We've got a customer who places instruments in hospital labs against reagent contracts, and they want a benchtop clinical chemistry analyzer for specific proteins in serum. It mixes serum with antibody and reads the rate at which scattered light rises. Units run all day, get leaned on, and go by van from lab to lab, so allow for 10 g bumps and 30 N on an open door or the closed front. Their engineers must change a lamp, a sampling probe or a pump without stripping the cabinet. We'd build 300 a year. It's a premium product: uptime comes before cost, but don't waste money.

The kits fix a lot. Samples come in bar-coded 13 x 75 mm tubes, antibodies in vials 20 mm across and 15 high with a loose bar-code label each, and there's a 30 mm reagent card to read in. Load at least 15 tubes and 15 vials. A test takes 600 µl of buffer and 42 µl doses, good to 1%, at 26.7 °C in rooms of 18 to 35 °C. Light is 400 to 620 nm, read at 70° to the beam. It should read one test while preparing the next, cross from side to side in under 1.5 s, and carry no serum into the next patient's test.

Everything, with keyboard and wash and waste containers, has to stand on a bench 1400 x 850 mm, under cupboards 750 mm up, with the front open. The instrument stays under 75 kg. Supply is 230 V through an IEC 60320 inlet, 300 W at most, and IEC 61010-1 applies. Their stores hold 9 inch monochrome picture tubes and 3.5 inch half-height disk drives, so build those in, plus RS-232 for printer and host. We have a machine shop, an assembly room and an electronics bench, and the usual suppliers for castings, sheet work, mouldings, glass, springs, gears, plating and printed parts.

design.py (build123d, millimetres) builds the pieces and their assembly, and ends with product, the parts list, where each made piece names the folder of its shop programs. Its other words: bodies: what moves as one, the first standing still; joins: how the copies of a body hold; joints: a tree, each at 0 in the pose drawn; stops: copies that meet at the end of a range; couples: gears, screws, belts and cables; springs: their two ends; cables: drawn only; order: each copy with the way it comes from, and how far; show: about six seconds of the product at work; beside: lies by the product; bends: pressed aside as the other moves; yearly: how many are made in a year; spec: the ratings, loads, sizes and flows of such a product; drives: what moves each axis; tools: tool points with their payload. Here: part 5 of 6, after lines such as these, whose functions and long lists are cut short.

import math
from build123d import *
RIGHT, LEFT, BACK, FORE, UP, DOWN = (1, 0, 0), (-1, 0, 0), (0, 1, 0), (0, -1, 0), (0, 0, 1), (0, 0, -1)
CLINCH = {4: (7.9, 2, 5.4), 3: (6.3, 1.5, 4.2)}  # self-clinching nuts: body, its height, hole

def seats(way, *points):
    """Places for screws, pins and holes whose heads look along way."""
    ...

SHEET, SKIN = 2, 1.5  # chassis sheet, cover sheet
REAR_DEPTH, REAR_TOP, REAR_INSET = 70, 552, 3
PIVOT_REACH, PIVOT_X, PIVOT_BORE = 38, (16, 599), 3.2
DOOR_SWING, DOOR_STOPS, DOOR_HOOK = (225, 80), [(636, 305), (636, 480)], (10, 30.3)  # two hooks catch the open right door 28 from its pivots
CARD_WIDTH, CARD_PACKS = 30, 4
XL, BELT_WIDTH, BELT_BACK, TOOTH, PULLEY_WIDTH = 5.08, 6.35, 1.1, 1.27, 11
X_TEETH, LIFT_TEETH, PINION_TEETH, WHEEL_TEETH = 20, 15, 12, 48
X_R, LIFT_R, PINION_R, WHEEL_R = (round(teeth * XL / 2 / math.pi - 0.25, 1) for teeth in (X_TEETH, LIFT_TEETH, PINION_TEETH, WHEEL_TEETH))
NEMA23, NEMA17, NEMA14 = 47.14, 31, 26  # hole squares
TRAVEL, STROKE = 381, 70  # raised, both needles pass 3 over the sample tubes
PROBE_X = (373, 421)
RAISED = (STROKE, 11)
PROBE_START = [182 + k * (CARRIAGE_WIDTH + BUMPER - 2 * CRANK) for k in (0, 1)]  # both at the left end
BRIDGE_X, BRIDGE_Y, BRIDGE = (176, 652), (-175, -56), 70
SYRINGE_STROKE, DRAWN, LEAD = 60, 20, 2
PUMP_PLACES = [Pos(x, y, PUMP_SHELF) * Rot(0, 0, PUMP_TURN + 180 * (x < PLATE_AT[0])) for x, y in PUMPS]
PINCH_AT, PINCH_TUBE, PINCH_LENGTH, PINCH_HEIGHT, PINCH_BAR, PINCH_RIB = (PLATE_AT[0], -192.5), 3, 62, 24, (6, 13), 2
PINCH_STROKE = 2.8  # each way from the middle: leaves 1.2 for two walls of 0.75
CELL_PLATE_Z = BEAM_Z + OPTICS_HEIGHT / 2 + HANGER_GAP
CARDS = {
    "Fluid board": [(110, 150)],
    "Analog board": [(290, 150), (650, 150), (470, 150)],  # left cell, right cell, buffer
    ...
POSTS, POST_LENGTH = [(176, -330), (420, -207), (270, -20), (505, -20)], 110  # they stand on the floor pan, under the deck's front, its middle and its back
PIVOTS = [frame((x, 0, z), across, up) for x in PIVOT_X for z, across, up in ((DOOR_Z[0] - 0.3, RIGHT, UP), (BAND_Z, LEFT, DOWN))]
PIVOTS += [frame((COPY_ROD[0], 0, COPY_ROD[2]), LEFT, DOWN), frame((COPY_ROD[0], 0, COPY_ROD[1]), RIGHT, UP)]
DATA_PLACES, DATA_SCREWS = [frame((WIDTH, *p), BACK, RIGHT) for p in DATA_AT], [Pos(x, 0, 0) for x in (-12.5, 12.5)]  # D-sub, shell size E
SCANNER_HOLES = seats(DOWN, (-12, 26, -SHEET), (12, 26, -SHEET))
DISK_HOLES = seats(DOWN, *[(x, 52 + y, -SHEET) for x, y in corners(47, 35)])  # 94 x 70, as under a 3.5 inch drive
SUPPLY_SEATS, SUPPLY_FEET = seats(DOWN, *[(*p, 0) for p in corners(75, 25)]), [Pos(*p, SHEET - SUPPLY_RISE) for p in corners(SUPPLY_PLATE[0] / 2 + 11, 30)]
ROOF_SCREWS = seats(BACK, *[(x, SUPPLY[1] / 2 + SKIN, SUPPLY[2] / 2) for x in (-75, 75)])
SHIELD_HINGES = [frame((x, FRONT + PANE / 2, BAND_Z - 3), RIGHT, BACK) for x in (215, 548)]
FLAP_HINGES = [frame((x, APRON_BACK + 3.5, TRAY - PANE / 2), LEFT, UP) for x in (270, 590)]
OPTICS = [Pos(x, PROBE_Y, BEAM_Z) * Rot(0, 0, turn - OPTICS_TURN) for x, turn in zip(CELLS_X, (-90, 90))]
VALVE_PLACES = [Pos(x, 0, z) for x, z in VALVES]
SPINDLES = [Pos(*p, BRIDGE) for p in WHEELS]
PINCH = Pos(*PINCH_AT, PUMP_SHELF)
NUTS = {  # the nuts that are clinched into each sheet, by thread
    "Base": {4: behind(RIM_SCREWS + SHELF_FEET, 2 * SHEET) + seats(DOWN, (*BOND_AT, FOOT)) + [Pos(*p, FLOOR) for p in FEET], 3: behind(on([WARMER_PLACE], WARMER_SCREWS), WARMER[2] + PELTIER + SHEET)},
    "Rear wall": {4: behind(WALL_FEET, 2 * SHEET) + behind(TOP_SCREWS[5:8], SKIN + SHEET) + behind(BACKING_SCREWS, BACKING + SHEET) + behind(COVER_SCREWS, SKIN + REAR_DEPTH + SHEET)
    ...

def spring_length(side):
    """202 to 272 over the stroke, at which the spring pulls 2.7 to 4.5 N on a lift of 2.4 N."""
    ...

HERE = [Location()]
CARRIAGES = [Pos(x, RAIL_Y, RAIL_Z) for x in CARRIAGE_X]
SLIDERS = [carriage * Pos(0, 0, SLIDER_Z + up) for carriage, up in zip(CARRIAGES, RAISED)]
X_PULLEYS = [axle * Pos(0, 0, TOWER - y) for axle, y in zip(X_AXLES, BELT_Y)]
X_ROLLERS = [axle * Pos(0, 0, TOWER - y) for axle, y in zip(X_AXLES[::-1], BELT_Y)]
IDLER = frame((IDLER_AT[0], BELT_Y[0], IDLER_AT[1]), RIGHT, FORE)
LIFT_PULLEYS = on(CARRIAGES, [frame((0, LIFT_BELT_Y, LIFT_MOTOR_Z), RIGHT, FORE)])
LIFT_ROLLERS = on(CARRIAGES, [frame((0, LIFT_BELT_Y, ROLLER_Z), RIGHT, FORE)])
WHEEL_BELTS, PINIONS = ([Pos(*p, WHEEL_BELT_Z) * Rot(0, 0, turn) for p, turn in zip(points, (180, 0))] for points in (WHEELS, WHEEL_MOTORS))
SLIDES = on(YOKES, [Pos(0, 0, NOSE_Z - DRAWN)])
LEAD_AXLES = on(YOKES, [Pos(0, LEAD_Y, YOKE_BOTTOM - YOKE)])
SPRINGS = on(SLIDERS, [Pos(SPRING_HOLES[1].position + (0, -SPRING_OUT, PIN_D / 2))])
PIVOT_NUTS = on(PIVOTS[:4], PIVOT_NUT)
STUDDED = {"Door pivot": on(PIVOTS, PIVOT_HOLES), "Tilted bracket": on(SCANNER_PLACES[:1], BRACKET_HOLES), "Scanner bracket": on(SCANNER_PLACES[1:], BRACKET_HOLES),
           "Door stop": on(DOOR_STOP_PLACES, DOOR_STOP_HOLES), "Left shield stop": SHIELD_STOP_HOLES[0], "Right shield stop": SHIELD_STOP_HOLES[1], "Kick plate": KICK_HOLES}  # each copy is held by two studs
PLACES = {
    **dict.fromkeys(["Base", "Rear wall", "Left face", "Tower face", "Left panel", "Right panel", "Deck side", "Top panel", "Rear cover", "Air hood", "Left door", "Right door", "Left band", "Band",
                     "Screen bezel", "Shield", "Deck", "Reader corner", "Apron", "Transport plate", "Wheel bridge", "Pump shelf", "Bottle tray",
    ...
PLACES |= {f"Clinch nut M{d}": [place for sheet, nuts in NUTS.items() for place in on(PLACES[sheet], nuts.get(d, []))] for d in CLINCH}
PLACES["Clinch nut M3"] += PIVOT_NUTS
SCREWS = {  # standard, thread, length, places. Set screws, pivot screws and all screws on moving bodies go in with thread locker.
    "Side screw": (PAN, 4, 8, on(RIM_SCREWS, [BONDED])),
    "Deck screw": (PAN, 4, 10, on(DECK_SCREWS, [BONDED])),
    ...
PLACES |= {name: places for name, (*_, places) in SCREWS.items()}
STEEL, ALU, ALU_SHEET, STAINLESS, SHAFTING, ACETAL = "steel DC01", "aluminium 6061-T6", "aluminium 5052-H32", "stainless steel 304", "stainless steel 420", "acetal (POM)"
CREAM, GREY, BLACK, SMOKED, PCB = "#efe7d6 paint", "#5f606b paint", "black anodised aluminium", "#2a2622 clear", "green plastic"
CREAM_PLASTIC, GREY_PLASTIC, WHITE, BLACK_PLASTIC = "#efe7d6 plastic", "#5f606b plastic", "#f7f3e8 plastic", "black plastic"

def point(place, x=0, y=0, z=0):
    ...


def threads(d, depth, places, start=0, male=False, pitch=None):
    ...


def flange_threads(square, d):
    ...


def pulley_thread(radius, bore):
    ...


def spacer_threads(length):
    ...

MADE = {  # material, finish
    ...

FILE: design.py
    "Rear wall": (STEEL, "black paint"),
    "Left face": (STEEL, CREAM),
    "Tower face": (STEEL, CREAM),
    "Left panel": (STEEL, CREAM),
    "Right panel": (STEEL, CREAM),
    "Deck side": (STEEL, CREAM),
    "Top panel": (STEEL, CREAM),
    "Rear cover": (STEEL, GREY),
    "Air hood": (STEEL, GREY),
    "Door pivot": ("structural steel S355", CREAM),
    "Scanner bracket": (STEEL, "zinc steel"),
    "Drive shelf": (STEEL, "zinc steel"),
    "Left door": ("ABS", GREY_PLASTIC),
    "Right door": ("ABS", GREY_PLASTIC),
    "Left band": ("ABS", GREY_PLASTIC),
    "Band": ("ABS", GREY_PLASTIC),
    "Screen bezel": ("ABS", GREY_PLASTIC),
    "Shield": ("acrylic", SMOKED),
    "Deck": ("ABS", CREAM_PLASTIC),
    "Pump window": ("acrylic", "#4a4a52 plastic"),
    "Reader corner": ("ABS", CREAM_PLASTIC),
    "Card guide": ("PA12", "#3f7590 paint"),
    "Apron": ("ABS", CREAM_PLASTIC),
    "Vial tray": ("ABS", WHITE),
    "Vial lid": ("ABS", WHITE),
    "Sample carousel": ("ABS", WHITE),
    "Sample rack": ("ABS", WHITE),
    "Dilution segment": ("PS", "#b4b0b8 plastic"),
    "Wheel cover": ("ABS", WHITE),
    "Transport plate": (ALU_SHEET, BLACK),
    "Rail": (SHAFTING, "stainless steel"),
    "End plate": (ALU, BLACK),
    "Carriage": (ALU, BLACK),
    "Belt clamp": (ALU, BLACK),
    "Clamp pad": (ALU_SHEET, BLACK),
    "Return roller": (ALU, "aluminium"),
    "Disc hub": (ALU, "aluminium"),
    "Stall disc": (STAINLESS, "stainless steel"),
    "Home disc": (STAINLESS, "stainless steel"),
    "Flag": (STAINLESS, "stainless steel"),
    "Lift roller": (ALU, "aluminium"),
    "Roller spacer": (ALU, "aluminium"),
    "Rod lug": (ALU, BLACK),
    "Guide rod": (SHAFTING, "stainless steel"),
    "Lift slider": (ACETAL, BLACK_PLASTIC),
    "Lift frame": (ALU_SHEET, BLACK),
    "Antibody spring": ("spring steel", "steel"),
    "Sample spring": ("spring steel", "steel"),
    "Probe holder": (ACETAL, BLACK_PLASTIC),
    "Probe stem": (STAINLESS, "blackened steel"),
    "Probe nut": ("brass C360", "brass"),
    "Antibody sleeve": ("PVC", WHITE),
    "Sample sleeve": ("PVC", BLACK_PLASTIC),
    "Wheel bridge": (STEEL, "zinc steel"),
    "Spindle housing": (ALU, "aluminium"),
    "Bearing spacer": (ALU, "aluminium"),
    "Spindle": ("stainless steel 303", "stainless steel"),
    "Wheel hub": (ALU, "aluminium"),
    "Syringe yoke": (ALU_SHEET, "aluminium"),
    "Syringe slide": (ACETAL, BLACK_PLASTIC),
    "Valve body": (ALU, "aluminium"),
    "Valve rotor": ("PTFE", WHITE),
    "Valve head": (ACETAL, WHITE),
    "Pump shelf": (STEEL, "zinc steel"),
    "Pinch body": (ALU, "aluminium"),
    "Pinch bar": (ACETAL, WHITE),
    "Bottle tray": (STEEL, "black paint"),
    "Buffer block": ("stainless steel 316", "stainless steel"),
    "Wash cup": ("PVC", WHITE),
    "Nipple": ("stainless steel 316", "stainless steel"),
    "Optics block": (ALU, BLACK),
    "Lens barrel": (ACETAL, BLACK_PLASTIC),
    "Lamp housing": (ALU, BLACK),
    "Lens ring": (ACETAL, BLACK_PLASTIC),
    "Detector ring": (ACETAL, BLACK_PLASTIC),
    "Mirror plate": (ALU_SHEET, BLACK),
    "Preamp plate": ("brass C260", "brass"),
    "Preamp spacer": ("brass C260", "brass"),
    "Preamp can": ("brass C260", "brass"),
    "Cuvette foot": ("PVC", WHITE),
    "Preamp board": ("FR4", PCB),
    "Fluid board": ("FR4", PCB),
    "Analog board": ("FR4", PCB),
    "Power board": ("FR4", PCB),
    "Motor board": ("FR4", PCB),
    "CPU board": ("FR4", PCB),
    "Deck leg": (STEEL, "zinc steel"),
    "Supply plate": (STEEL, "zinc steel"),
    "Supply roof": (ALU_SHEET, "aluminium"),
    "Door stop": ("structural steel S355", CREAM),
    "Left shield stop": (ALU_SHEET, CREAM),
    "Right shield stop": ("structural steel S355", CREAM),
    "Kick plate": (STEEL, CREAM),
    "Copy rod": ("stainless steel 303", "blackened steel"),
    "Cable shelf": (ALU_SHEET, BLACK),
    "Cable mast": (ALU_SHEET, BLACK),
    "Rail fork": (ACETAL, BLACK_PLASTIC),
    "Idler spacer": (ALU, "aluminium"),
    "Valve carrier": ("stainless steel 303", "stainless steel"),
    "Sample wash cup": ("PVC", WHITE),
    "Bulkhead": (STEEL, "zinc steel"),
    "Tilted bracket": (STEEL, "zinc steel"),
    "Spring post": (ALU_SHEET, BLACK),
    "Buffer cap": ("stainless steel 316", "stainless steel"),
    "Cell plate": (ALU_SHEET, BLACK),
    "Lamp cover": ("acrylic", CREAM_PLASTIC),
}
BOUGHT = {
    "Large stator": {"bought": "stepper motor NEMA 23, 45 long, 1.8 deg, 1.5 A, 0.55 N m, ordered with shaft 8 x 37 and flange tapped M4", "finish": "blackened steel", "grams": 520, "threads": flange_threads(NEMA23, 4)},
    "Large rotor": {"bought": "stepper motor NEMA 23, 45 long, 1.8 deg, 1.5 A, 0.55 N m, ordered with shaft 8 x 37 and flange tapped M4", "finish": "steel", "grams": 29},
    "Lift stator": {"bought": "stepper motor NEMA 17, 34 long, 1.8 deg, 1 A, 0.26 N m", "finish": "blackened steel", "grams": 212, "threads": flange_threads(NEMA17, 3)},
    "Lift rotor": {"bought": "stepper motor NEMA 17, 34 long, 1.8 deg, 1 A, 0.26 N m", "finish": "steel", "grams": 8},
    "Lead stator": {"bought": "stepper motor NEMA 17, 1 A, with lead screw Tr8x2 and spring-loaded anti-backlash nut", "finish": "blackened steel", "grams": 205, "threads": flange_threads(NEMA17, 3)},
    "Lead screw": {"bought": "stepper motor NEMA 17, 1 A, with lead screw Tr8x2 and spring-loaded anti-backlash nut", "finish": "steel", "grams": 50},
    "Lead nut": {"bought": "stepper motor NEMA 17, 1 A, with lead screw Tr8x2 and spring-loaded anti-backlash nut", "finish": "brass", "grams": 20, "threads": threads(3, 3.5, [Pos(x, 0, 0) for x in (-8, 8)])},
    "Pinch motor": {"bought": "captive linear stepper actuator NEMA 14, 0.5 A, 60 N, stainless shaft", "finish": "blackened steel", "grams": 130, "threads": flange_threads(NEMA14, 3)},
    "Pinch shaft": {"bought": "captive linear stepper actuator NEMA 14, 0.5 A, 60 N, stainless shaft", "finish": "stainless steel", "grams": 3, "threads": threads(3, 6, [Pos(0, 0, SHEET + PINCH_BAR[0] + 6)], male=True)},
    "Valve motor": {"bought": "gear motor 25 mm, 24 V 2 W, 20 rpm, with two-channel encoder and stainless shaft", "finish": "steel", "grams": 95, "threads": threads(3, 5, [Pos(x, 0, 0) for x in (-8.5, 8.5)])},
    "Valve shaft": {"bought": "gear motor 25 mm, 24 V 2 W, 20 rpm, with two-channel encoder and stainless shaft", "finish": "stainless steel", "grams": 4},
    "Pump": {"bought": "peristaltic pump with gear motor 24 V 5 W, 80 ml/min", "finish": "#3a5fa8 plastic", "grams": 100},
    "Pump rotor": {"bought": "peristaltic pump with gear motor 24 V 5 W, 80 ml/min", "finish": WHITE, "grams": 12},
    "Twin pump": {"bought": "two-channel peristaltic pump with gear motor 24 V 5 W, 2 x 80 ml/min", "finish": "#3a5fa8 plastic", "grams": 105},
    "Twin pump rotor": {"bought": "two-channel peristaltic pump with gear motor 24 V 5 W, 2 x 80 ml/min", "finish": WHITE, "grams": 12},
    "Stir motor": {"bought": "stirrer motor 5 V 0.2 W with drive magnet", "finish": "steel", "grams": 5},
    "Stir rotor": {"bought": "stirrer motor 5 V 0.2 W with drive magnet", "finish": "steel", "grams": 1.3},
    "Stir bar": {"bought": "stir bar 2.2 x 5.5, magnet in PTFE", "finish": WHITE, "grams": 0.1, "material": "magnet steel"},
    "Carriage pulley": {"bought": "timing pulley 20 XL 025, bore 8", "finish": "aluminium", "grams": 22, "threads": pulley_thread(X_R, 8)},
    "Lift pulley": {"bought": "timing pulley 15 XL 025, bore 5", "finish": "aluminium", "grams": 13, "threads": pulley_thread(LIFT_R, 5)},
    "Pinion": {"bought": "timing pulley 12 XL 025, bore 8", "finish": "aluminium", "grams": 7, "threads": pulley_thread(PINION_R, 8)},
    "Wheel pulley": {"bought": "timing pulley 48 XL 025, bore 8", "finish": "aluminium", "grams": 135, "threads": pulley_thread(WHEEL_R, 8)},
    "Carriage belt": {"bought": "toothed belt 480 XL 025", "finish": "black rubber", "grams": 18, "material": "rubber"},
    "Lift belt": {"bought": "toothed belt 124 XL 025", "finish": "black rubber", "grams": 4, "material": "rubber"},
    "Wheel belt": {"bought": "toothed belt 140 XL 025", "finish": "black rubber", "grams": 5, "material": "rubber"},
    "Large inner ring": {"bought": "BEARING 608"},
    "Large outer ring": {"bought": "BEARING 608"},
    "Small inner ring": {"bought": "BEARING 625"},
    "Small outer ring": {"bought": "BEARING 625"},
    "Bush": {"bought": "sintered bronze bush 12 x 16 x 12, pressed in on a 12.05 sizing mandrel", "finish": "bronze", "grams": 7},
    "Bumper": {"bought": "ORING 12x3"},
    "Carriage bumper": {"bought": "FOOT 8x3"},
    "Buffer": {"bought": "nylon tube 8 x 6, cut to 33.5", "finish": BLACK_PLASTIC, "grams": 0.9, "material": "PA6"},
    "Lift cushion": {"bought": "NBR rubber tube 10 x 6, 80 Shore A, cut to 33.5", "finish": "black rubber", "grams": 2, "material": "rubber"},
    "Ball bush": {"bought": "linear ball bushing LM6UU, 6 x 12 x 19", "finish": "steel", "grams": 8},
    "Syringe shaft": {"bought": "linear shaft 6 h6 x 199, stainless 440C, hardened to 58 HRC and ground", "finish": "stainless steel", "grams": 44},
    "Flag switch": {"bought": "slotted optical switch 5 V, upright", "finish": BLACK_PLASTIC, "grams": 2},
    "Disc switch": {"bought": "slotted optical switch 5 V, side slot", "finish": BLACK_PLASTIC, "grams": 2},
    "Antibody needle": {"bought": "dosing needle 1 x 0.5 x 78", "finish": "stainless steel", "grams": 0.7},
    "Sample needle": {"bought": "dosing needle 1 x 0.5 x 78", "finish": "stainless steel", "grams": 0.7},
    "Drive pin": {"bought": "ISO2338 4x8"},
    "Vial": {"bought": "antibody vial 20 x 15", "finish": "clear", "grams": 3, "material": "glass", "prop": True},
    "Sample tube": {"bought": "sample tube 13 x 75", "finish": "#5a5348 plastic", "grams": 3, "prop": True},
    "Syringe barrel": {"bought": "glass syringe 1 ml, 60 mm stroke, PTFE seal", "finish": "clear", "grams": 16, "material": "glass", "threads": threads(6, 5.5, [Pos(0, 0, 4.5)], male=True)},
    "Plunger": {"bought": "glass syringe 1 ml, 60 mm stroke, PTFE seal", "finish": "stainless steel", "grams": 13},
    "Valve spring": {"bought": "stainless wave spring 18 x 23.6, three turns with shim ends, free 6.5, 80 N at 3", "finish": "stainless steel", "grams": 2},
    "Valve washer": {"bought": "stainless thrust washer AS 1024", "finish": "stainless steel", "grams": 3},
    "Thrust washer": {"bought": "stainless needle thrust bearing AXK 1024 with two washers", "finish": "stainless steel", "grams": 3},
    "Thrust cage": {"bought": "stainless needle thrust bearing AXK 1024 with two washers", "finish": "stainless steel", "grams": 6},
    "Rotor pin": {"bought": "ISO2338 3x8", "finish": "stainless steel"},
    "Valve magnet": {"bought": "MAGNET 3x2"},
    "Valve sensor": {"bought": "Hall sensor 5 V, potted in a sleeve 4 x 9", "finish": BLACK_PLASTIC, "grams": 0.3},
    "Frame dowel": {"bought": "ISO2338 2.5x10"},
    "Valve dowel": {"bought": "ISO2338 2.5x10", "finish": "stainless steel"},
    "Hanger dowel": {"bought": "ISO2338 2.5x6"},
    "Stem insert": {"bought": "INSERT M3x4"},
    "Line clip": {"bought": "nylon P-clip 2.5", "finish": BLACK_PLASTIC, "grams": 0.2, "material": "PA6"},
    "Ribbon clamp": {"bought": "self-adhesive flat cable clamp 14", "finish": BLACK_PLASTIC, "grams": 1, "material": "PA6"},
    "Copy clip": {"bought": "paper clip for a 6 mm rod", "finish": BLACK_PLASTIC, "grams": 2, "material": "PA6"},
    "Data socket": {"bought": "D-sub panel connector DE-9 for RS-232, with M3 inserts", "finish": "zinc steel", "grams": 7, "threads": threads(3, 7, DATA_SCREWS, SHEET)},
    "Earth stud": {"bought": "STUD M4x10"},
    "Earth nut": {"bought": "ISO10511 M4"},
    "Union": {"bought": "barbed bulkhead union M6, PP, for bores 1.5 and 3", "finish": WHITE, "grams": 0.7, "material": "PP", "threads": threads(6, 10, HERE, male=True)},
    "Union nut": {"bought": "ISO4032 M6"},
    "Canister": {"bought": "bottle 2 l, HDPE, vented cap with dip tube and level sensor", "finish": "#e8e8e0 plastic", "grams": 160},
    "Aliquot tube": {"bought": "false-bottom tube 13 x 75", "finish": "#5a5348 plastic", "grams": 3, "prop": True},
    "Fitting": {"bought": "flangeless tube fitting M6 for 1.6 tube", "finish": "#c9b48a plastic", "grams": 0.6, "threads": threads(6, 5.5, [Pos(0, 0, 1)], male=True)},
    "Pinch tube": {"bought": "silicone tube 3 x 1.5", "finish": "white rubber", "grams": 0.25, "material": "silicone", "tube": PINCH_TUBE},  # the stretch of an unbroken line that lies in the valve
    "Reservoir": {"bought": "reagent bottle 250 ml, HDPE, with cap", "finish": "#e8e8e0 plastic", "grams": 30},
    "Buffer Peltier": {"bought": "Peltier element 20 x 20, 5 V 8 W", "finish": WHITE, "grams": 6},
    "Cell Peltier": {"bought": "Peltier element 12 x 12, 5 V 5 W", "finish": WHITE, "grams": 2},
    "Heat sink": {"bought": "skived heat sink 52 x 18 x 11, 12 fins", "finish": BLACK, "grams": 11},
    "Blower": {"bought": "blower 40 x 40 x 10, 5 V 1 W", "finish": BLACK_PLASTIC, "grams": 11},
    "Cuvette seal": {"bought": "ORING 9x1"},
    "Cap seal": {"bought": "ORING 4x1"},
    "Thermistor": {"bought": "thermistor probe NTC 10k, 3 x 9", "finish": BLACK_PLASTIC, "grams": 0.2},
    "Cuvette": {"bought": "flared glass tube 9 x 70", "finish": "clear", "grams": 3.5, "material": "glass"},
    "Lamp": {"bought": "tungsten lamp 5 V 2 W, base 6.3", "finish": "clear", "grams": 1},
    "Lamp plug": {"bought": "push-on lamp socket for base 6.3, with two leads", "finish": WHITE, "grams": 1},
    "Condenser": {"bought": "plano-convex lens 12 mm", "finish": "clear", "grams": 0.8, "material": "glass"},
    "Detector lens": {"bought": "plano-convex lens 8 mm", "finish": "clear", "grams": 0.3, "material": "glass"},
    "Lamp filter": {"bought": "band filter 400-620 nm, 12.7 x 4.2", "finish": "clear", "grams": 1.3, "material": "glass"},
    "Detector filter": {"bought": "band filter 400-620 nm, 12.7 x 6", "finish": "clear", "grams": 1.9, "material": "glass"},
    "Detector": {"bought": "silicon photodiode in a 12.7 can", "finish": "steel", "grams": 3},
    "Side detector": {"bought": "silicon photodiode in an 11.9 can", "finish": "steel", "grams": 1.5},
    "Mirror": {"bought": "front-surface mirror 16 x 12", "finish": "chrome", "grams": 1.4, "material": "glass"},
    "Scanner": {"bought": "laser bar-code scanner 5 V 1 W", "finish": "#6b5a48 plastic", "grams": 120, "threads": threads(3, 8, SCANNER_HOLES, 2)},
    "Card reader": {"bought": "optical card reader 5 V 0.5 W", "finish": BLACK_PLASTIC, "grams": 70, "threads": threads(3, 8, seats(FORE, (-14, 0, -24), (14, 0, -24)), 2)},
    "Disk drive": {"bought": "3.5 inch disk drive, half height, 5 V 3 W, with 34-way header and power plug", "finish": BLACK_PLASTIC, "grams": 650, "threads": threads(3, 8, DISK_HOLES, 2)},
    "Picture tube": {"bought": "9 inch monochrome picture tube with yoke", "finish": "#27323f plastic", "grams": 2900, "material": "glass"},
    "Video unit": {"bought": "picture tube drive unit 12 V 15 W", "finish": "zinc steel", "grams": 520},
    "Fan": {"bought": "fan 80 x 25, 12 V 2 W", "finish": BLACK_PLASTIC, "grams": 85},
    "Power supply": {"bought": "enclosed power supply 230 V to 24 V 14.6 A, 350 W", "finish": "aluminium", "grams": 1100, "threads": threads(4, 8, SUPPLY_SEATS) + threads(4, 8, ROOF_SCREWS, SKIN)},
    "Mains inlet": {"bought": "inlet IEC 60320 C14 with filter, fuses 3.15 A and two-pole switch", "finish": BLACK_PLASTIC, "grams": 75},
    "Reset switch": {"bought": "rocker switch 19 x 13, 5 V", "finish": BLACK_PLASTIC, "grams": 5},
    "Stop button": {"bought": "latching stop button 16 mm, 24 V 3 A", "finish": BLACK_PLASTIC, "grams": 12, "threads": threads(16, 12, HERE, male=True, pitch=1)},
    "Button nut": {"bought": "ring nut M16 x 1", "finish": BLACK_PLASTIC, "grams": 1, "threads": threads(16, 3, [Pos(0, 0, 3)], pitch=1)},
    "Guard switch": {"bought": "reed switch 23 x 14 x 6, normally open, 24 V 0.5 A, pulls in at 1.5 mT", "finish": BLACK_PLASTIC, "grams": 2},
    "Guard magnet": {"bought": "MAGNET 8x3"},
    "Key strip": {"bought": "membrane key strip, three lit keys, 5 V", "finish": "#26242c plastic", "grams": 6},
    "Keyboard": {"bought": "keyboard 5 V", "finish": "#77746e plastic", "grams": 950},
    "Key caps": {"bought": "keyboard 5 V", "finish": "#cfcdd0 plastic", "grams": 250},
    "Card pack": {"bought": "pack of reagent cards, 30 wide", "finish": "white plastic", "grams": 41, "material": "card", "prop": True},
    "Hinge leaf": {"bought": "friction hinge 30 x 34, 0.25 N m", "finish": "blackened steel", "grams": 9},
    "Hinge flap": {"bought": "friction hinge 30 x 34, 0.25 N m", "finish": "blackened steel", "grams": 7},
    "Pin sleeve": {"bought": "spacer sleeve 4.5 x 3.2 x 8", "finish": "zinc steel", "grams": 0.5},
    "Hinge nut": {"bought": "ISO4032 M3"},
    "Clinch nut M4": {"bought": "CLINCH M4"},
    "Clinch nut M3": {"bought": "CLINCH M3"},
    "Stud": {"bought": "STUD M3x8"},
    "Stud nut": {"bought": "ISO10511 M3"},
    "Roller nut": {"bought": "ISO7040 M5"},
    "Pivot washer": {"bought": "NYLON M4"},
    "Earth washer": {"bought": "DIN 6798 A4.3 serrated lock washer", "finish": "steel", "grams": 0.2},
    "Earth lug": {"bought": "crimp ring lug M4, 1.5 mm2", "finish": "steel", "grams": 0.7},
    "Catch magnet": {"bought": "MAGNET 6x3"},
    "Foot": {"bought": "rubber foot 30 x 10 with stud M4", "finish": "black rubber", "grams": 9, "threads": threads(4, 6, [Pos(0, 0, 6)], male=True)},
    "Grommet": {"bought": "grommet 16 x 11", "finish": "black rubber", "grams": 1, "material": "rubber"},
    "Can grommet": {"bought": "grommet 5 x 2.8", "finish": "black rubber", "grams": 0.2, "material": "rubber"},
    "Cord grip": {"bought": "cord grip bushing 16, for 4 mm cable", "finish": "black rubber", "grams": 1.5, "material": "rubber"},
    "Low strip": {"bought": "edge protection strip for 2 mm sheet, cut to 350", "finish": "black rubber", "grams": 5, "material": "rubber"},
    "Middle strip": {"bought": "edge protection strip for 2 mm sheet, cut to 290", "finish": "black rubber", "grams": 4, "material": "rubber"},
    "High strip": {"bought": "edge protection strip for 2 mm sheet, cut to 300", "finish": "black rubber", "grams": 4, "material": "rubber"},
    "Deck post": {"bought": "hex spacer M4 x 110, male-female", "finish": "zinc steel", "grams": 36, "threads": spacer_threads(POST_LENGTH)},
    "Cover post": {"bought": "hex spacer M4 x 70, male-female", "finish": "zinc steel", "grams": 23, "threads": spacer_threads(REAR_DEPTH)},
    "Cell post": {"bought": "hex spacer M4 x 48, male-female", "finish": "zinc steel", "grams": 15, "threads": spacer_threads(CELL_PLATE_Z - BRIDGE)},
    "Post insert": {"bought": "INSERT M4x6"},
    "Boss insert": {"bought": "INSERT M4x6"},
    "Tee": {"bought": "barbed tube tee for 1.5 bore", "finish": WHITE, "grams": 0.3},
    "Standoff": {"bought": "STANDOFF M3x8"},
}
FOLDERS = {name: name.lower().replace(" ", "_") for name in MADE} | dict.fromkeys(["Antibody sleeve", "Sample sleeve"], "probe_sleeve")
PIECES = {name: {"folder": FOLDERS[name], "material": material, "finish": finish} for name, (material, finish) in MADE.items()} | BOUGHT
PIECES["Preamp can"]["flexible"] = True
PIECES |= {name: {"bought": f"{kind} M{d}x{length}"} for name, (kind, d, length, _) in SCREWS.items()}

# ---- Bodies, joints and joins


def n(name, *numbers):
    """The copies of a piece with these numbers, or all of them."""
    return [f"{name}-{k}" for k in numbers or range(1, len(PLACES[name]) + 1)]


def span(name, first, count):
    return n(name, *range(first, first + count))


def each(k, *names, of=2):
    """The copies of these pieces that belong to the k-th of several like modules."""
    return [copy for name in names for copy in span(name, k * len(PLACES[name]) // of + 1, len(PLACES[name]) // of)]


def place_of(copy):
    name, _, number = copy.rpartition("-")
    return PLACES[name][int(number) - 1]


def way(place, x=0, y=0, z=1):
    return [round(v, 4) + 0 for v in (place * Pos(x, y, z)).position - place.position]


SIDES = ("antibody", "sample")
CLINCHED = {pivot: [nut] for pivot, nut in zip(n("Door pivot"), n("Clinch nut M3")[-len(PIVOT_NUTS):])}  # sheet -> its nuts
for d in CLINCH:
    for nut, sheet in zip(n(f"Clinch nut M{d}"), (copy for name, nuts in NUTS.items() for copy in n(name) for _ in nuts.get(d, []))):
        CLINCHED.setdefault(sheet, []).append(nut)
BRACKETS = [copy for name in STUDDED for copy in n(name)]
SCANNER_BRACKETS = n("Tilted bracket") + n("Scanner bracket")
bodies, joints, joins, couples, stops, drives, springs = {"frame": ["Base-1"]}, [], [], [], [], [], []


def joint(name, kind, parent, place, axis, copies, **more):
    """A joint, and the body of the same name that it moves."""
    bodies[name] = copies
    joints.append({"name": name, "type": kind, "on": parent, "moves": name, "at": point(place), "axis": list(axis), **more})


def drive(name, stator, rotor, rated, peak, speed):
    drives.append({"joint": name, "by": [stator, rotor], "rated": rated, "peak": peak, "speed": speed, "brake": False})


def join(how, copies, to):
    joins.extend([copy, other, how] for copy, other in zip(copies, to * (len(copies) // len(to)) if len(to) == 1 else [t for t in to for _ in range(len(copies) // len(to))]))


for k, side in enumerate(SIDES):
    a, b = k + 1, k + 3  # numbers of this side's copies: in the transport, and in the next module that shares the piece
    name = side.capitalize()
    carriage, lift, wheel, syringe = (f"{side} {axis}" for axis in ("carriage", "lift", "wheel", "syringe"))
    left = PROBE_START[k] - PROBE_X[k]
    # The rails give each carriage its whole travel; the controller keeps the two apart, and moves them only with the probes up
    joint(carriage, "slide", "frame", CARRIAGES[k], RIGHT,
          each(k, "Carriage", "Bush", "Clamp pad", "Clamp screw", "Lift stator", "Lift motor screw", "Lift belt", "Roller spacer", "Roller screw", "Rod lug", "Lug screw")
          + each(k, "Rail fork", "Fork screw", "Cable mast", "Mast screw") + n("Ribbon clamp", a) + n("Small inner ring", a) + n("Roller nut", a)
          + n("Belt clamp", a) + n("Flag", a) + n("Flag screw", a) + n("Flag switch", b) + span("Switch screw", 2 * b - 1, 2) + span("Guide rod", 2 * a - 1, 2) + n("Buffer", a)
          + each(k, "Lift cushion", "Spring post", "Post screw") + n("Spring pin", 2 * a - 1) + n("Pin sleeve", 2 * a - 1) + n(f"{name} spring") + n("Carriage bumper") * (k == 0),
          range=[left, left + TRAVEL], after={"sample lift": STROKE - RAISED[1], f"{SIDES[1 - k]} carriage": PROBE_START[1 - k] - PROBE_X[1 - k] + (1 - k) * TRAVEL})
    joint(lift, "slide", carriage, SLIDERS[k], UP,
          each(k, "Lift slider", "Lift frame", "Frame screw", "Frame dowel", "Nose screw", "Probe holder", "Holder screw", "Probe stem", "Stem insert", "Stem screw", "Probe nut") + n(f"{name} sleeve") + n(f"{name} needle")
          + n("Belt clamp", b) + n("Flag", b) + n("Flag screw", b) + n("Spring pin", 2 * a) + n("Pin sleeve", 2 * a), range=[-RAISED[k], STROKE - RAISED[k]])
    joint(f"{carriage} motor", "hinge", "frame", X_PULLEYS[k], FORE,
          n("Large rotor", a) + n("Carriage pulley", a) + n("Pulley screw", a) + n("Disc hub", a) + n("Stall disc", a) + n("Collar screw", a) + n("Large inner ring", 2 - k))
    joint(f"{carriage} roller", "hinge", "frame", X_ROLLERS[k], FORE, n("Return roller", a) + n("Large outer ring", a))
    joint(f"{lift} motor", "hinge", carriage, LIFT_PULLEYS[k], FORE, each(k, "Lift rotor", "Lift pulley") + n("Pulley screw", b))
    joint(f"{lift} roller", "hinge", carriage, LIFT_ROLLERS[k], FORE, n("Lift roller", a) + n("Small outer ring", a))
    load = (n("Vial tray") + n("Vial lid") + n("Vial"), n("Sample carousel") + n("Sample rack") + n("Sample tube") + n("Aliquot tube") + n("Dilution segment"))[k]
    joint(wheel, "hinge", "frame", SPINDLES[k], UP, each(k, "Spindle", "Wheel pulley", "Home disc", "Wheel hub", "Hub screw", "Drive pin") + span("Large inner ring", 2 * a + 1, 2)
          + n("Disc hub", b) + n("Collar screw", b) + n("Pulley screw", k + 5) + load)
    joint(f"{wheel} motor", "hinge", "frame", PINIONS[k], UP, n("Large rotor", b) + n("Pinion", a) + n("Collar screw", k + 5))
    joint(syringe, "slide", "frame", SLIDES[k], UP, each(k, "Syringe slide", "Ball bush", "Lead nut", "Nut screw", "Plunger", "Plunger screw") + n("Flag", k + 5) + n("Flag screw", k + 5),
          range=[DRAWN - SYRINGE_STROKE, DRAWN])
    joint(f"{syringe} screw", "hinge", "frame", LEAD_AXLES[k], UP, n("Lead screw", a))
    joint(f"{side} stirrer", "hinge", "frame", OPTICS[k], UP, n("Stir rotor", a))
    couples += [
        {"follows": f"{carriage} motor", "drive": carriage, "ratio": round(360 / (X_TEETH * XL), 3), "between": [f"Carriage pulley-{a}", f"Belt clamp-{a}"], "belt": f"Carriage belt-{a}"},
        {"follows": f"{carriage} roller", "drive": f"{carriage} motor", "between": [f"Return roller-{a}", f"Carriage pulley-{a}"], "belt": f"Carriage belt-{a}"},
        {"follows": f"{lift} motor", "drive": lift, "ratio": round(360 / (LIFT_TEETH * XL), 3), "between": [f"Lift pulley-{a}", f"Belt clamp-{b}"], "belt": f"Lift belt-{a}"},
        {"follows": f"{lift} roller", "drive": f"{lift} motor", "between": [f"Lift roller-{a}", f"Lift pulley-{a}"], "belt": f"Lift belt-{a}"},
        {"follows": f"{wheel} motor", "drive": wheel, "between": [f"Pinion-{a}", f"Wheel pulley-{a}"], "belt": f"Wheel belt-{a}"},
        {"follows": f"{syringe} screw", "drive": syringe, "ratio": -360 / LEAD, "between": [f"Lead screw-{a}", f"Lead nut-{a}"], "unit": True},
    ]
    stops += [
        {"joint": carriage, "at": left + k * TRAVEL, "between": [f"Carriage-{a}", f"Bumper-{a}"]},
        {"joint": carriage, "at": left + (1 - k) * TRAVEL, "between": ["Carriage bumper-1", "Carriage-2"]},
        *[{"joint": lift, "at": end - RAISED[k], "between": [f"Lift slider-{a}", buffer]} for end, buffer in zip((0, STROKE), n("Buffer", a) + n("Lift cushion", a))],
        *[{"joint": syringe, "at": DRAWN - end, "between": [bush, buffer]} for end, bush, buffer in zip((SYRINGE_STROKE, 0), each(k, "Ball bush")[::2], span("Buffer", 2 * a + 1, 2))],
    ]
    springs.append({"copy": f"{name} spring-1", "from": [lift, point(SPRINGS[k])], "to": [carriage, point(SPRINGS[k], z=spring_length(k))]})
    drive(carriage, f"Large stator-{a}", f"Large rotor-{a}", 22, 34, 381)  # 0.35 N m on 16.2 mm
    drive(lift, f"Lift stator-{a}", f"Lift rotor-{a}", 15, 21, 102)  # 0.18 N m on 12.1 mm
    drive(wheel, f"Large stator-{b}", f"Large rotor-{b}", 1.3, 2.1, 120)  # 4 to 1
    drive(syringe, f"Lead stator-{a}", f"Lead screw-{a}", 80, 150, 30)
    drive(f"{side} stirrer", f"Stir motor-{a}", f"Stir rotor-{a}", 0.0003, 0.001, 3600)

joint("belt idler", "hinge", "frame", IDLER, FORE, n("Small outer ring", 3))
couples.append({"follows": "belt idler", "drive": "antibody carriage motor", "between": ["Small outer ring-3", "Carriage pulley-1"], "belt": "Carriage belt-1", "crossed": True})  # it runs on the belt's back
VALVE_NAMES = ["antibody valve", "sample valve", "selector valve"]
for k, name in enumerate(VALVE_NAMES):
    joint(name, "hinge", "frame", VALVE_PLACES[k], FORE, each(k, "Valve shaft", "Valve carrier", "Thrust cage", "Rotor pin", "Valve magnet", "Valve rotor", of=3), range=[0, 270])
    drive(name, f"Valve motor-{k + 1}", f"Valve shaft-{k + 1}", 0.4, 0.9, 120)
PUMP_UNITS = [list(pair) for pair in zip(n("Pump") + n("Twin pump"), n("Pump rotor") + n("Twin pump rotor"))]
for k, name in enumerate(["fill pump", "drain pump", "wash pump", "wash drain pump"]):
    joint(name, "hinge", "frame", PUMP_PLACES[k], UP, PUMP_UNITS[k][1:])
    drive(name, *PUMP_UNITS[k], 0.08, 0.15, 900)
joint("pinch valve", "slide", "frame", PINCH, UP, ["Pinch bar-1", "Pinch shaft-1"], range=[-PINCH_STROKE, PINCH_STROKE])
drive("pinch valve", "Pinch motor-1", "Pinch shaft-1", 40, 60, 10)
for k, name in enumerate(["left door", "right door"]):  # shut, a magnet holds each to the steel face; open, it stands where it is left
    joint(name, "hinge", "frame", PIVOTS[2 * k] * Pos(0, -PIVOT_REACH, 0), DOWN, n(name.capitalize()) + n("Catch magnet", k + 1), range=[0, DOOR_SWING[k]], holds_by="hand")
joint("shield", "hinge", "frame", SHIELD_HINGES[0], LEFT, n("Shield") + n("Hinge flap", 1, 2) + n("Guard magnet"), range=[0, 147], holds_by=["Hinge leaf-1", "Hinge flap-1"])
joint("apron", "hinge", "frame", FLAP_HINGES[0], RIGHT, n("Apron") + n("Hinge flap", 3, 4) + n("Flap screw") + n("Hinge nut"), range=[0, 88], holds_by=["Hinge leaf-3", "Hinge flap-3"])
stops += [{"joint": "shield", "at": 0, "between": ["Shield-1", f"{side} shield stop-1"]} for side in ("Left", "Right")]
stops += [{"joint": "right door", "at": DOOR_SWING[1], "between": ["Right door-1", stop]} for stop in n("Door stop")]

for sheet, nuts in CLINCHED.items():
    join("press", nuts, [sheet])
join("press", n("Standoff"), n("Rear wall"))
join("press", n("Stud"), ["Tower face-1" if copy in SCANNER_BRACKETS else copy for copy in BRACKETS])
join("press", n("Earth stud"), n("Base"))
join("press", n("Post insert"), n("Deck"))  # all inserts are melted in
join("press", n("Boss insert"), n("Left band") * 2 + n("Band") * 5 + n("Screen bezel") * 4 + n("Reader corner") * 4)
join("press", n("Stem insert"), n("Probe holder"))
join("press", n("Frame dowel"), n("Lift slider"))
join("press", n("Rotor pin"), n("Valve carrier"))
join("press", n("Valve dowel"), n("Valve body"))
join("press", n("Hanger dowel"), n("Cell plate"))
join("press", n("Ball bush"), n("Syringe slide"))
join("press", n("Lamp plug"), n("Lamp"))
join("press", n("Copy clip"), n("Copy rod"))
join("press", n("Bumper"), n("Rail", 1))
join("press", n("Bush"), n("Carriage"))
join("press", n("Guide rod"), n("Rod lug", 1, 3))
join("press", n("Guide rod"), n("Rod lug", 2, 4))

join("press", n("Syringe shaft"), n("Syringe yoke"))
join("press", n("Buffer") + n("Lift cushion"), n("Guide rod", 2, 4) + n("Syringe shaft", 1, 1, 3, 3) + n("Guide rod", 2, 4))
join("press", n("Large outer ring", 1, 2), n("Return roller"))
join("press", span("Large inner ring", 3, 4), n("Spindle"))
join("press", n("Small outer ring", 1, 2), n("Lift roller"))
join("press", n("Drive pin"), n("Wheel hub"))
join("press", n("Cuvette"), n("Cuvette seal"))
join("press", n("Pinch tube", 2, 3), n("Pinch body"))  # soft tubes, stretched and drawn through their holes
join("clamp", n("Preamp can"), n("Preamp plate"))
join("solder", n("Probe stem") + n("Antibody needle") + n("Sample needle"), n("Probe nut", 1, 2, 1, 2))  # a probe is changed whole, with its PTFE line
join("glue", n("Large inner ring", 1, 2), n("Large rotor", 2, 1))  # with retaining compound
join("glue", span("Large outer ring", 3, 4), n("Spindle housing"))
join("glue", n("Valve magnet") + n("Valve sensor"), n("Valve carrier") + n("Valve body"))
join("glue", n("Ribbon clamp"), n("Cable mast") + n("Cable shelf") * 2)
join("glue", n("Cuvette foot"), n("Optics block"))
join("glue", n("Antibody sleeve") + n("Sample sleeve"), n("Probe nut"))
join("glue", n("Nipple"), n("Cuvette foot", 1, 1, 1, 2, 2, 2) + n("Wash cup", 1, 1) + n("Sample wash cup"))
join("glue", n("Guard magnet"), n("Shield"))
join("glue", n("Stir motor"), n("Cuvette foot"))
join("glue", n("Catch magnet"), n("Left door") + n("Right door"))
join("glue", n("Stall disc") + n("Home disc"), n("Disc hub"))
join("glue", n("Mirror"), n("Mirror plate"))
join("glue", n("Cell Peltier"), n("Optics block"))
join("glue", n("Buffer Peltier"), n("Buffer block"))
join("glue", n("Carriage bumper"), n("Carriage", 1))
join("glue", n("Heat sink"), n("Cell Peltier"))
join("glue", n("Thermistor"), n("Optics block") + n("Buffer block"))
join("glue", n("Sample rack"), n("Sample carousel"))
join("glue", n("Card guide"), n("Card reader"))
join("glue", n("Copy rod"), n("Door pivot", 6))
join("glue", n("Key strip") + n("Hinge leaf", 1, 2), n("Band"))
join("glue", n("Hinge flap", 1, 2), n("Shield"))
join("snap", n("Mains inlet") + n("Reset switch"), n("Right panel") + n("Band"))
join("rests", n("Stir bar"), n("Cuvette foot"))  # it turns with the stirrer's magnet, which drags it round through the foot
join("rests", n("Vial tray") + n("Sample carousel"), n("Wheel hub"))
join("rests", n("Vial lid"), n("Vial tray"))
join("rests", n("Dilution segment"), n("Sample rack"))
join("rests", n("Reservoir"), n("Bottle tray"))
join("rests", n("Lamp cover"), n("Deck"))
join("rests", n("Pump window") + n("Wheel cover") + n("Card pack"), n("Deck") + n("Top panel") + n("Band") * CARD_PACKS)

# ---- Order of assembly


def put(copies, side, travel=700):
    return [{"put": copies, "from": list(side), "travel": travel}]


def along(copies, travel=60, sense=1):
    """Screws and the like, each driven in along its own axis."""
    ways = {}
    for copy in copies:
        ways.setdefault(tuple(way(place_of(copy), z=sense)), []).append(copy)
    return [step for side, some in ways.items() for step in put(some, side, travel)]


def by_path(copies, *path):
    return [{"put": copies, "path": [list(move) for move in path]}]


def start(copy):
    """The first piece of a group, with the nuts that are clinched into it."""
    return [{"put": [copy]}] + along(CLINCHED.get(copy, []), 12)


def group(name, steps):
    return [{"group": name, "steps": steps}]


def looped(copies):  # endless belts, slipped over their wheels while these stand close
    return [{"put": [copy], "in_place": "wound"} for copy in copies]


def rings(size, number):
    return [f"{size} inner ring-{number}", f"{size} outer ring-{number}"]


def studs(name, *brackets):
    """The studs, or their nuts, that hold these brackets."""
    return [copy for bracket in brackets for copy in each(BRACKETS.index(bracket), name, of=len(BRACKETS))]


def studded(bracket):
    switch = along(n("Guard switch")) + along(n("Guard screw")) if bracket in n("Left shield stop") else []
    return group(bracket.lower(), start(bracket) + along(studs("Stud", bracket), 12, -1) + switch)


def hang(*brackets):
    return [step for bracket in brackets for step in studded(bracket) + put([f"@{bracket.lower()}"], FORE, 80)] + along(studs("Stud nut", *brackets))


def carriage_steps(k):
    a, b, name = k + 1, k + 3, SIDES[k].capitalize()
    return (group(f"lift roller {a}", start(f"Lift roller-{a}") + put(rings("Small", a), FORE, 40))
            + group(f"carriage {a}", start(f"Carriage-{a}") + put(n("Bush", 2 * a - 1), LEFT, 80) + put(n("Bush", 2 * a), RIGHT, 80) + put(n("Rail fork", a), RIGHT, 40) + along(each(k, "Fork screw"))
                    + put(n("Cable mast", a), BACK, 80) + along(each(k, "Mast screw")) + put(n("Ribbon clamp", a), UP, 20)
                    + put(each(k, "Lift stator", "Lift rotor"), BACK, 120) + along(each(k, "Lift motor screw"))
                    + put(n("Lift pulley", a), FORE, 60) + along(n("Pulley screw", b))
                    + put(n("Roller spacer", a), FORE, 60) + put([f"@lift roller {a}"], FORE, 60) + along(n("Roller screw", a)) + along(n("Roller nut", a), 80) + looped(n("Lift belt", a))
                    + put(n("Flag", a), BACK, 80) + along(n("Flag screw", a))
                    + put(n("Rod lug", 2 * a - 1), DOWN, 60) + along(span("Lug screw", 4 * a - 3, 2)) + put(n("Buffer", a), FORE, 60)
                    + put(n("Lift slider", a), FORE, 80) + put(span("Guide rod", 2 * a - 1, 2), UP, 220) + put(n("Flag", b), UP, 160) + along(n("Flag screw", b), 160) + put(n("Lift cushion", a), UP, 80)
                    + [step for step in group(f"upper lug {a}", start(f"Rod lug-{2 * a}") + put(n("Flag switch", b), DOWN, 40) + along(span("Switch screw", 2 * b - 1, 2)))]
                    + put([f"@upper lug {a}"], UP, 60) + along(span("Lug screw", 4 * a - 1, 2)) + put(n("Spring post", a), UP, 40) + along(each(k, "Post screw"), 140)
                    + put(n("Belt clamp", b), RIGHT, 60) + along(each(k, "Nose screw")) + along(each(k, "Pin sleeve")) + along(each(k, "Spring pin")) + put(n(f"{name} spring"), (RIGHT, LEFT)[1 - k], 60)
                    + along(each(k, "Frame dowel")) + put(n("Lift frame", a), (RIGHT, LEFT)[k], 60) + along(each(k, "Frame screw")) + put(n("Clamp pad", a), UP, 80) + put(n("Carriage bumper"), RIGHT, 30) * (k == 0)))


def x_drive_steps(k):
    a = k + 1
    pulley_on, roller_on = put(n("Carriage pulley", a), FORE, 200) + along(n("Pulley screw", a)), put([f"@return roller {2 - k}"], FORE, 200)
    return (put(n("Large stator", a) + n("Large rotor", a), BACK, 100) + along(span("Large motor screw", 4 * a - 3, 4))
            + put([f"@disc {a}"], FORE, 200) + along(n("Collar screw", a)) + put(n("Disc switch", a), UP, 60) + along(span("Switch screw", 2 * a + 11, 2))
            + (pulley_on + roller_on if k == 0 else roller_on + pulley_on))


def wheel_drive_steps(k):
    a, b = k + 1, k + 3
    return (group(f"spindle {a}", start(f"Spindle-{a}") + put(rings("Large", 2 * a + 2), DOWN, 100) + put(n("Bearing spacer", a), DOWN, 100) + put(rings("Large", 2 * a + 1), DOWN, 100))
            + put(n("Spindle housing", a), UP, 100) + along(each(k, "Housing screw"))
            + put([f"@spindle {a}"], UP, 150) + put([f"@disc {b}"], DOWN, 100) + along(n("Collar screw", b), 200) + by_path(n("Disc switch", b), (0, -10, 0), (0, 0, -100))
            + along(span("Switch screw", 2 * b + 11, 2), 100) + put(n("Wheel pulley", a), DOWN, 100) + along(n("Pulley screw", k + 5), 200)
            + put(n("Large stator", b) + n("Large rotor", b), UP, 100) + along(span("Large motor screw", 4 * b - 3, 4), 100)
            + put(n("Pinion", a), DOWN, 100) + along(n("Collar screw", k + 5), 80) + looped(n("Wheel belt", a)))


def syringe_steps(k):
    a, b = k + 1, k + 3
    steps = (start(f"Syringe yoke-{a}") + put(n("Flag switch", k + 5), DOWN, 30) + along(span("Switch screw", 2 * k + 9, 2), 30)
             + put(each(k, "Lead stator", "Lead screw", "Lead nut"), DOWN, 160) + along(span("Small motor screw", 4 * a - 3, 4), 40)
             + by_path([f"@slide {a}"], (0, 0, 34), (0, 120, 0)) + along(each(k, "Nut screw"), 120) + put(n("Flag", k + 5), BACK, 80) + along(n("Flag screw", k + 5), 20)
             + put(span("Buffer", 2 * a + 1, 2), LEFT, 40) + put(each(k, "Syringe shaft"), UP, 200))
    return group(f"slide {a}", start(f"Syringe slide-{a}") + along(each(k, "Ball bush"), 30)) + group(f"syringe drive {a}", steps)


def valve_steps(k):
    a = k + 1
    return (group(f"carrier {a}", start(f"Valve carrier-{a}") + along(each(k, "Rotor pin", "Valve magnet", of=3), 20) + put(n("Valve rotor", a), FORE, 40))
            + group(f"valve {a}", start(f"Valve body-{a}") + put(each(k, "Valve motor", "Valve shaft", of=3), BACK, 40) + along(each(k, "Valve motor screw", of=3))
                    + along(n("Valve sensor", a), 20) + put(n("Valve washer", a), FORE, 40) + put(n("Valve spring", a), FORE, 40) + put(each(k, "Thrust washer", "Thrust cage", of=3), FORE, 40)
                    + put([f"@carrier {a}"], FORE, 40) + along(each(k, "Valve dowel", of=3), 20) + put(n("Valve head", a), FORE, 40) + along(each(k, "Head screw", of=3))
                    + along(span("Fitting", 4 * a - 3, 4 + (k == 2)), 20))
            + put([f"@valve {a}"], FORE, 120) + along(each(k, "Valve screw", of=3)))


def face_steps(k):
    """What the two tower faces have in common."""
    a = k + 1
    brackets = span("Door pivot", 2 * a - 1, 2) + (n("Left shield stop"), n("Right shield stop") + n("Door stop"))[k]
    return (start(("Left face-1", "Tower face-1")[k]) + put(span("Grommet", 3 * k + 1, 3 + k), FORE, 20) + hang(*brackets)
            + put([f"@syringe drive {a}"], BACK, 120) + along(each(k, "Yoke screw")) + valve_steps(k)
            + by_path(each(k, "Syringe barrel", "Plunger"), (0, 0, -9), (0, -80, 0)) + along(n("Plunger screw", a)))


def optics_steps(k):
    a, module = k + 1, OPTICS[k]
    lamp_side = way(module, y=-1, z=0)
    steps = start(f"Optics block-{a}") + put(n("Cuvette seal", a), DOWN, 60) + put(n("Cuvette foot", a), DOWN, 60) + along(span("Nipple", 3 * a - 2, 3), 30) + put(each(k, "Stir motor", "Stir rotor"), DOWN, 40)
    steps += [step for name in ("Detector lens", "Detector filter", "Detector ring", "Detector", "Side detector") for step in along(n(name, a))]
    for can in (2 * a - 1, 2 * a):
        steps += along(n("Preamp plate", can)) + along(n("Preamp spacer", can)) + along(n("Preamp board", can)) + along(span("Preamp screw", 2 * can - 1, 2)) + along(n("Preamp can", can))
        steps += along(n("Can grommet", can), 12, -1)
    steps += along(n("Mirror", a)) + along(n("Mirror plate", a)) + along(each(k, "Mirror screw"))
    steps += put(n("Lamp filter", a), lamp_side, 90) + put(n("Lens barrel", a), lamp_side, 90) + along(each(k, "Barrel screw"), 90)
    for copy in (f"Condenser-{2 * a}", f"Lens ring-{2 * a}", f"Condenser-{2 * a - 1}", f"Lens ring-{2 * a - 1}", f"Lamp housing-{a}", f"Lamp-{a}"):
        steps += put([copy], lamp_side, 90)
    steps += along(each(k, "Lamp screw")) + along(n("Lamp lock", a), 30) + put(n("Lamp plug", a), lamp_side, 30) + put(n("Thermistor", a), UP, 40) + put(n("Cell Peltier", a), UP, 40) + put(n("Heat sink", a), UP, 40)
    return group(f"optics {a}", steps)


def probe_steps(k):
    a, name = k + 1, SIDES[k].capitalize()
    return group(f"probe {a}", start(f"Probe nut-{a}") + put(n(f"{name} needle"), UP, 100) + put(n("Probe stem", a), UP, 40) + put(n(f"{name} sleeve"), DOWN, 100)
                 + put(n("Probe holder", a), UP, 60) + along(n("Stem insert", a)) + along(n("Stem screw", a)))


order = [
    *studded("Door pivot-5"),
    *group("copy holder", start("Door pivot-6") + along(studs("Stud", "Door pivot-6"), 12, -1) + put(n("Copy rod"), UP, 40) + put(n("Copy clip"), UP, 180) + put(["@door pivot-5"], UP, 40)),
    *[step for k, leg in enumerate(n("Deck leg"), 1) for step in group(f"leg {k}", start(leg))],
    *[step for k, disc in enumerate(n("Stall disc") + n("Home disc")) for step in group(f"disc {k + 1}", start(f"Disc hub-{k + 1}") + along([disc], 20))],
    *[step for a in (1, 2) for step in group(f"return roller {a}", start(f"Return roller-{a}") + put(rings("Large", a), FORE, 40))],
    *[step for k in (0, 1) for step in carriage_steps(k) + syringe_steps(k) + optics_steps(k) + probe_steps(k)],
    *group("rails", start("End plate-1") + put(n("Rail"), RIGHT) + put(n("Bumper", 1), RIGHT) + put(["@carriage 1"], RIGHT) + put(["@carriage 2"], RIGHT) + put(n("Bumper", 2), RIGHT, 60)
           + put(n("End plate", 2), RIGHT, 60) + along(n("Rail screw"))),
    *group("transport", start("Transport plate-1") + put(n("Flag switch", 1, 2), FORE, 60) + along(span("Switch screw", 1, 4)) + x_drive_steps(0) + x_drive_steps(1)
           + put(["@rails"], FORE, 200) + along(n("End screw")) + looped(n("Carriage belt")) + put(n("Belt clamp", 1, 2), UP, 15) + along(n("Clamp screw"))
           + put(n("Idler spacer"), FORE, 60) + put(rings("Small", 3), UP, 40) + along(n("Idler screw")) + along(n("Roller nut", 3))
           + by_path(n("Cable shelf"), (0, 0, 15), (0, 80, 0)) + along(n("Cable shelf screw")) + put(n("Ribbon clamp", 3, 4), BACK, 60)),
    *group("wheel drives", start("Wheel bridge-1") + wheel_drive_steps(0) + wheel_drive_steps(1)),
    *group("pumps", start("Pump shelf-1") + put(n("Pinch motor") + n("Pinch shaft"), DOWN, 120) + along(span("Small motor screw", 9, 4)) + put(n("Pinch bar"), UP, 40) + put(n("Pinch body"), UP, 40)
           + along(n("Pinch screw")) + put(n("Pinch tube"), RIGHT, 120) + [step for pump in PUMP_UNITS for step in put(pump, UP, 80)] + along(n("Pump screw"))),
    *group("left face", face_steps(0) + valve_steps(2)),
    *[step for k in (0, 1) for step in group(f"scanner {k + 1}", start(SCANNER_BRACKETS[k]) + along(n("Scanner", k + 1), 40) + along(span("Unit screw", 2 * k + 1, 2)))],
    *[step for name, first, count in (("Left band", 1, 2), ("Screen bezel", 8, 4), ("Reader corner", 12, 4))
      for step in group(name.lower(), start(f"{name}-1") + put(span("Boss insert", first, count), BACK, 20))],
    *group("disk drive", start("Drive shelf-1") + put(n("Disk drive"), UP, 40) + along(span("Unit screw", 5, 4))),
    *group("tower face", face_steps(1) + put(n("Cord grip"), FORE, 20) + along(studs("Stud", *SCANNER_BRACKETS), 12, -1) + put(["@scanner 1"], BACK, 80) + put(["@scanner 2"], BACK, 80)
           + put(["@copy holder"], FORE, 80) + along(studs("Stud nut", *SCANNER_BRACKETS, *n("Door pivot", 5, 6))) + put(n("Line clip"), FORE, 40) + along(n("Clip screw"))
           + put(["@disk drive"], BACK, 120) + along(n("Unit screw", 9, 10))
           + put(n("Picture tube"), FORE, 260) + along(n("Tube screw")) + put(["@screen bezel"], FORE, 80) + along(span("Boss screw", 8, 4))),
    *group("bulkhead", start("Bulkhead-1")),
    *group("rear wall", start("Rear wall-1") + put(n("Standoff"), FORE, 40) + put(n("Low strip") + n("Middle strip") + n("High strip"), FORE, 20)
           + along(n("Earth washer", 2)) + along(n("Earth lug", 4)) + along(n("Earth screw", 2)) + put(n("Video unit"), FORE, 60) + along(n("Video screw")) + put(n("Fan"), BACK, 60) + along(n("Fan screw"))
           + put([copy for name in CARDS for copy in n(name)], BACK, 60) + along(n("Board screw")) + put(n("Cover post"), BACK, 60) + put(["@transport"], FORE, 200) + along(n("Transport screw"), 200)
           + put(["@bulkhead"], FORE, 200) + along(n("Bulkhead screw", 1, 2), 200)),
    *group("band", start("Band-1") + put(span("Boss insert", 3, 5), BACK, 20) + put(n("Key strip"), FORE, 30) + put(n("Reset switch"), FORE, 40) + put(n("Stop button"), FORE, 40) + put(n("Button nut"), BACK, 70)
           + put(n("Hinge leaf", 1) + n("Hinge flap", 1), BACK, 70) + put(n("Hinge leaf", 2) + n("Hinge flap", 2), BACK, 70) + put(n("Shield"), FORE, 40) + put(n("Guard magnet"), FORE, 20)),
    *group("wash cup", start("Wash cup-1") + along(n("Nipple", 7, 8), 15)), *group("sample wash cup", start("Sample wash cup-1") + along(n("Nipple", 9), 15)),
    *group("cells", start("Cell plate-1") + along(n("Hanger dowel"), 20) + put(["@optics 1"], DOWN, 80) + by_path(["@optics 2"], (0, 0, -3), (4, 0, 0), (0, 0, -80)) + along(n("Hanger screw"))
           + put(["@wash cup"], UP, 60) + put(["@sample wash cup"], UP, 60) + along(n("Cup screw")) + put(n("Blower"), UP, 60) + along(n("Blower screw"))),
    *group("deck", start("Deck-1") + put(n("Post insert"), DOWN, 40) + put(n("Deck post"), DOWN, 40) + [step for k in (1, 2, 3, 4) for step in put([f"@leg {k}"], DOWN, 40)] + along(n("Leg screw"), 120)),
    *group("buffer block", start("Buffer block-1") + along(n("Cap seal"), 20) + put(n("Buffer cap"), RIGHT, 20) + along(n("Buffer cap screw"))),
    *group("supply", start("Supply plate-1") + put(n("Power supply"), UP, 40) + put(n("Supply roof"), UP, 60) + along(n("Supply screw"))),
    *group("left panel", start("Left panel-1")), *group("rear cover", start("Rear cover-1")),
    *group("card reader", start("Card reader-1") + put(n("Card guide"), FORE, 40)),
    *group("reservoir tray", start("Bottle tray-1") + put(n("Hinge leaf", 3) + n("Hinge flap", 3), UP, 40) + put(n("Hinge leaf", 4) + n("Hinge flap", 4), UP, 40) + along(n("Leaf screw"))),
    *group("right panel", start("Right panel-1") + put(n("Mains inlet"), RIGHT, 60) + put(n("Data socket"), LEFT, 40) + along(n("Socket screw"))),
    *group("deck side", start("Deck side-1") + put(n("Grommet", 8), RIGHT, 20) + along(n("Union")) + along(n("Union nut"))),
    *[step for k, name in enumerate(["Left door", "Right door"]) for step in group(name.lower(), start(f"{name}-1") + put(n("Catch magnet", k + 1), BACK, 30))],
    *start("Base-1"), *put(n("Earth stud"), DOWN, 20), *put(n("Foot"), DOWN, 30), *hang("Kick plate-1"),
    *[step for copy in ("Earth washer-1", "Earth lug-1", "Earth nut-1", "Earth washer-3", "Earth lug-2", "Earth lug-3", "Earth washer-4", "Earth screw-1") for step in put([copy], UP, 60)],
    *put(n("Buffer Peltier"), UP, 60), *put(["@buffer block"], UP, 60), *along(n("Block screw")), *along(span("Fitting", 14, 4), 20), *put(n("Thermistor", 3), UP, 60),
    *by_path(["@card reader"], (0, 0, 0.01), (0, 40, 0), (0, 0, 100)), *along(n("Unit screw", 11, 12)), *put(["@reader corner"], FORE, 60), *along(span("Boss screw", 12, 4)),
    *put(["@rear wall"], UP), *along(span("Wall screw", 1, 4) + n("Bulkhead screw", 3, 4)),
    *by_path(["@tower face"], (0, 0, 30), (0, -700, 0)), *by_path(["@left face"], (0, 0, 1), (0, -120, 0), (0, 0, 700)), *along(span("Wall screw", 5, 5)),
    *by_path(["@supply"], (0, 0, 28), (350, 0, 0)), *by_path(span("Shelf screw", 15, 4), (0, 0, 92), (400, 0, 0)),
    *by_path(["@wheel drives"], (0, 0, 140), (0, -500, 0)), *put(["@pumps"], UP), *put(["@reservoir tray"], UP), *along(span("Shelf screw", 1, 14), 600), *put(n("Reservoir"), UP, 200), *put(n("Tee"), UP, 200),
    *put(n("Apron"), FORE, 60), *along(n("Flap screw")), *put(n("Hinge nut"), UP, 20),
    *put(n("Cell post"), UP, 60), *by_path(["@cells"], (0, 0, 10), (0, -14.5, 0), (0, 0, 90), (0, -500, 0)), *along(n("Cell plate screw")),  # tubes and leads are laid now, in the open
    *by_path(["@deck"], (0, 0, 110), (0, -600, 0)),
    *by_path(n("Stir bar"), (0, 0, 75), (0, -300, 0)), *by_path(n("Cuvette"), (0, 0, 60), (0, -300, 0)),
    *put(["@probe 1"], FORE, 80), *put(["@probe 2"], FORE, 80), *along(n("Holder screw"), 100),
    *put(["@left door"], FORE, 100), *put(["@right door"], FORE, 100), *put(n("Pivot washer"), FORE, 40), *along(n("Pivot screw"), 80),
    *put(["@left band"], FORE, 100), *put(["@band"], FORE, 100), *along(span("Boss screw", 1, 7)),
    *put(["@left panel"], LEFT, 80), *put(["@right panel"], RIGHT, 80), *put(["@deck side"], RIGHT, 80), *put(n("Top panel"), UP, 60), *put(["@rear cover"], BACK, 120),
    *along(n("Earth washer")[4:]), *along(n("Side screw") + n("Deck screw") + n("Top screw") + n("Cover screw")), *put(n("Air hood"), BACK, 60), *along(n("Hood screw")),
    *put(n("Pump window") + n("Lamp cover"), UP, 60), *put(n("Wheel hub"), UP, 60), *along(n("Hub screw"), 30), *put(n("Drive pin"), UP, 60),
    *group("antibody wheel", start("Vial tray-1") + put(n("Vial"), UP, 40) + put(n("Vial lid"), UP, 40)),
    *group("sample wheel", start("Sample carousel-1") + put(n("Sample rack"), UP, 40) + put(n("Sample tube") + n("Aliquot tube"), UP, 80) + put(n("Dilution segment"), UP, 40)),
    *by_path(["@antibody wheel"], (0, 0, 28), (0, -400, 0)), *by_path(["@sample wheel"], (0, 0, 28), (0, -400, 0)),
    *[step for pack in n("Card pack") for step in put([pack], UP, 80)], *put(n("Wheel cover"), UP, 60), *put(n("Keyboard") + n("Key caps"), UP, 100), *put(n("Canister"), BACK, 100),
]

# ---- Tubes and cables
#
# Rails
#   230 V, 1.5 A   inlet with filter, fuses and two-pole switch -> power supply; earth to its own stud in the base; supply and rear wall are bonded by a screw beside it
#   24 V, 10 A     power supply (350 W) -> Power board, which feeds every other board through its four-core supply and RS-485 lead; the logic outlets share a 3 A fuse
#   24 V, 6 A      for the drives: through a 7 A fuse and the relay, whose coil runs through the stop button and the shield's reed switch, then a 3 A fuse for each outlet -> Motor boards, Fluid board
#   5 V, 3 A       a converter on each of the other boards -> its logic, switches, Peltier element, stirrers, scanners, reader, disk drive, keys
#   8 V, 0.5 A     a second converter on each Analog board -> one linear 5 V regulator for the lamp, another for the amplifiers and the 4.096 V reference
# Drivers and inputs, by the sockets that the leads below end in
#   Motor boards 1, 2   DRV8825, 1.5 A: carriage (A), lift (B), wheel (C); stall disc, carriage home, probe-up flag, wheel index, liquid level
#   Motor board 3       DRV8825, 1 A: both syringes (A, B), pinch valve (C); the two syringe flags
#   Fluid board         DRV8871: three valve motors, each with a two-channel encoder and a home sensor; MOSFETs, 0.5 A: four pumps, two stirrers; wash empty, waste full
#   Analog boards       lamp switch, Peltier bridge, thermistor and two preamplifiers for each cell; the third keeps the buffer block, and runs the blower from its lamp switch
#   CPU board           screen, disk drive (34-way ribbon and a 5 V lead), keyboard, key strip, reset switch, two scanners, card reader, RS-232 for printer and host
#   Boards of one kind are alike, so the third Motor board and the third Analog board have spare sockets.
# Plugs, by JST series and ways; a switch or thermistor on three ways takes the outer two, a motor on five the outer four
#   Motor boards  level sensor XH 2, light barriers XH 3, bus XH 4, motors XH 5
#   Analog boards Peltier element XH 2, preamplifiers XH 3, bus XH 4, lamp or blower PH 2, thermistor PH 3
#   Fluid board   pumps XH 2, home sensors XH 3, bus XH 4, valves XH 6, stirrers PH 2, level switches PH 3
#   Power board   supply VH 2, screen and fan XH 2, stop button and shield switch XH 3, bus XH 4
#   CPU board     screen and reset XH 2, printer and host XH 3, bus XH 4, key strip XH 5, disk power PH 2, keyboard, scanners and card reader PH 4
# After power-up, a stop or a raised shield, nothing moves until a key is pressed; then the valves go to their home sensors before a syringe moves.
# A syringe draws more than its dose and gives the rest back at the source, so that every dose is metered in one direction.
# The right scanner reads the tubes through the carousel's windows; the left one reads the reagent labels round the skirt of the keyed lid.
# No axis has a brake: a spring carries each probe, and the syringes' screws hold by themselves.

cables, runs = [], []
WIRE, TUBE = "grey rubber", "white plastic"
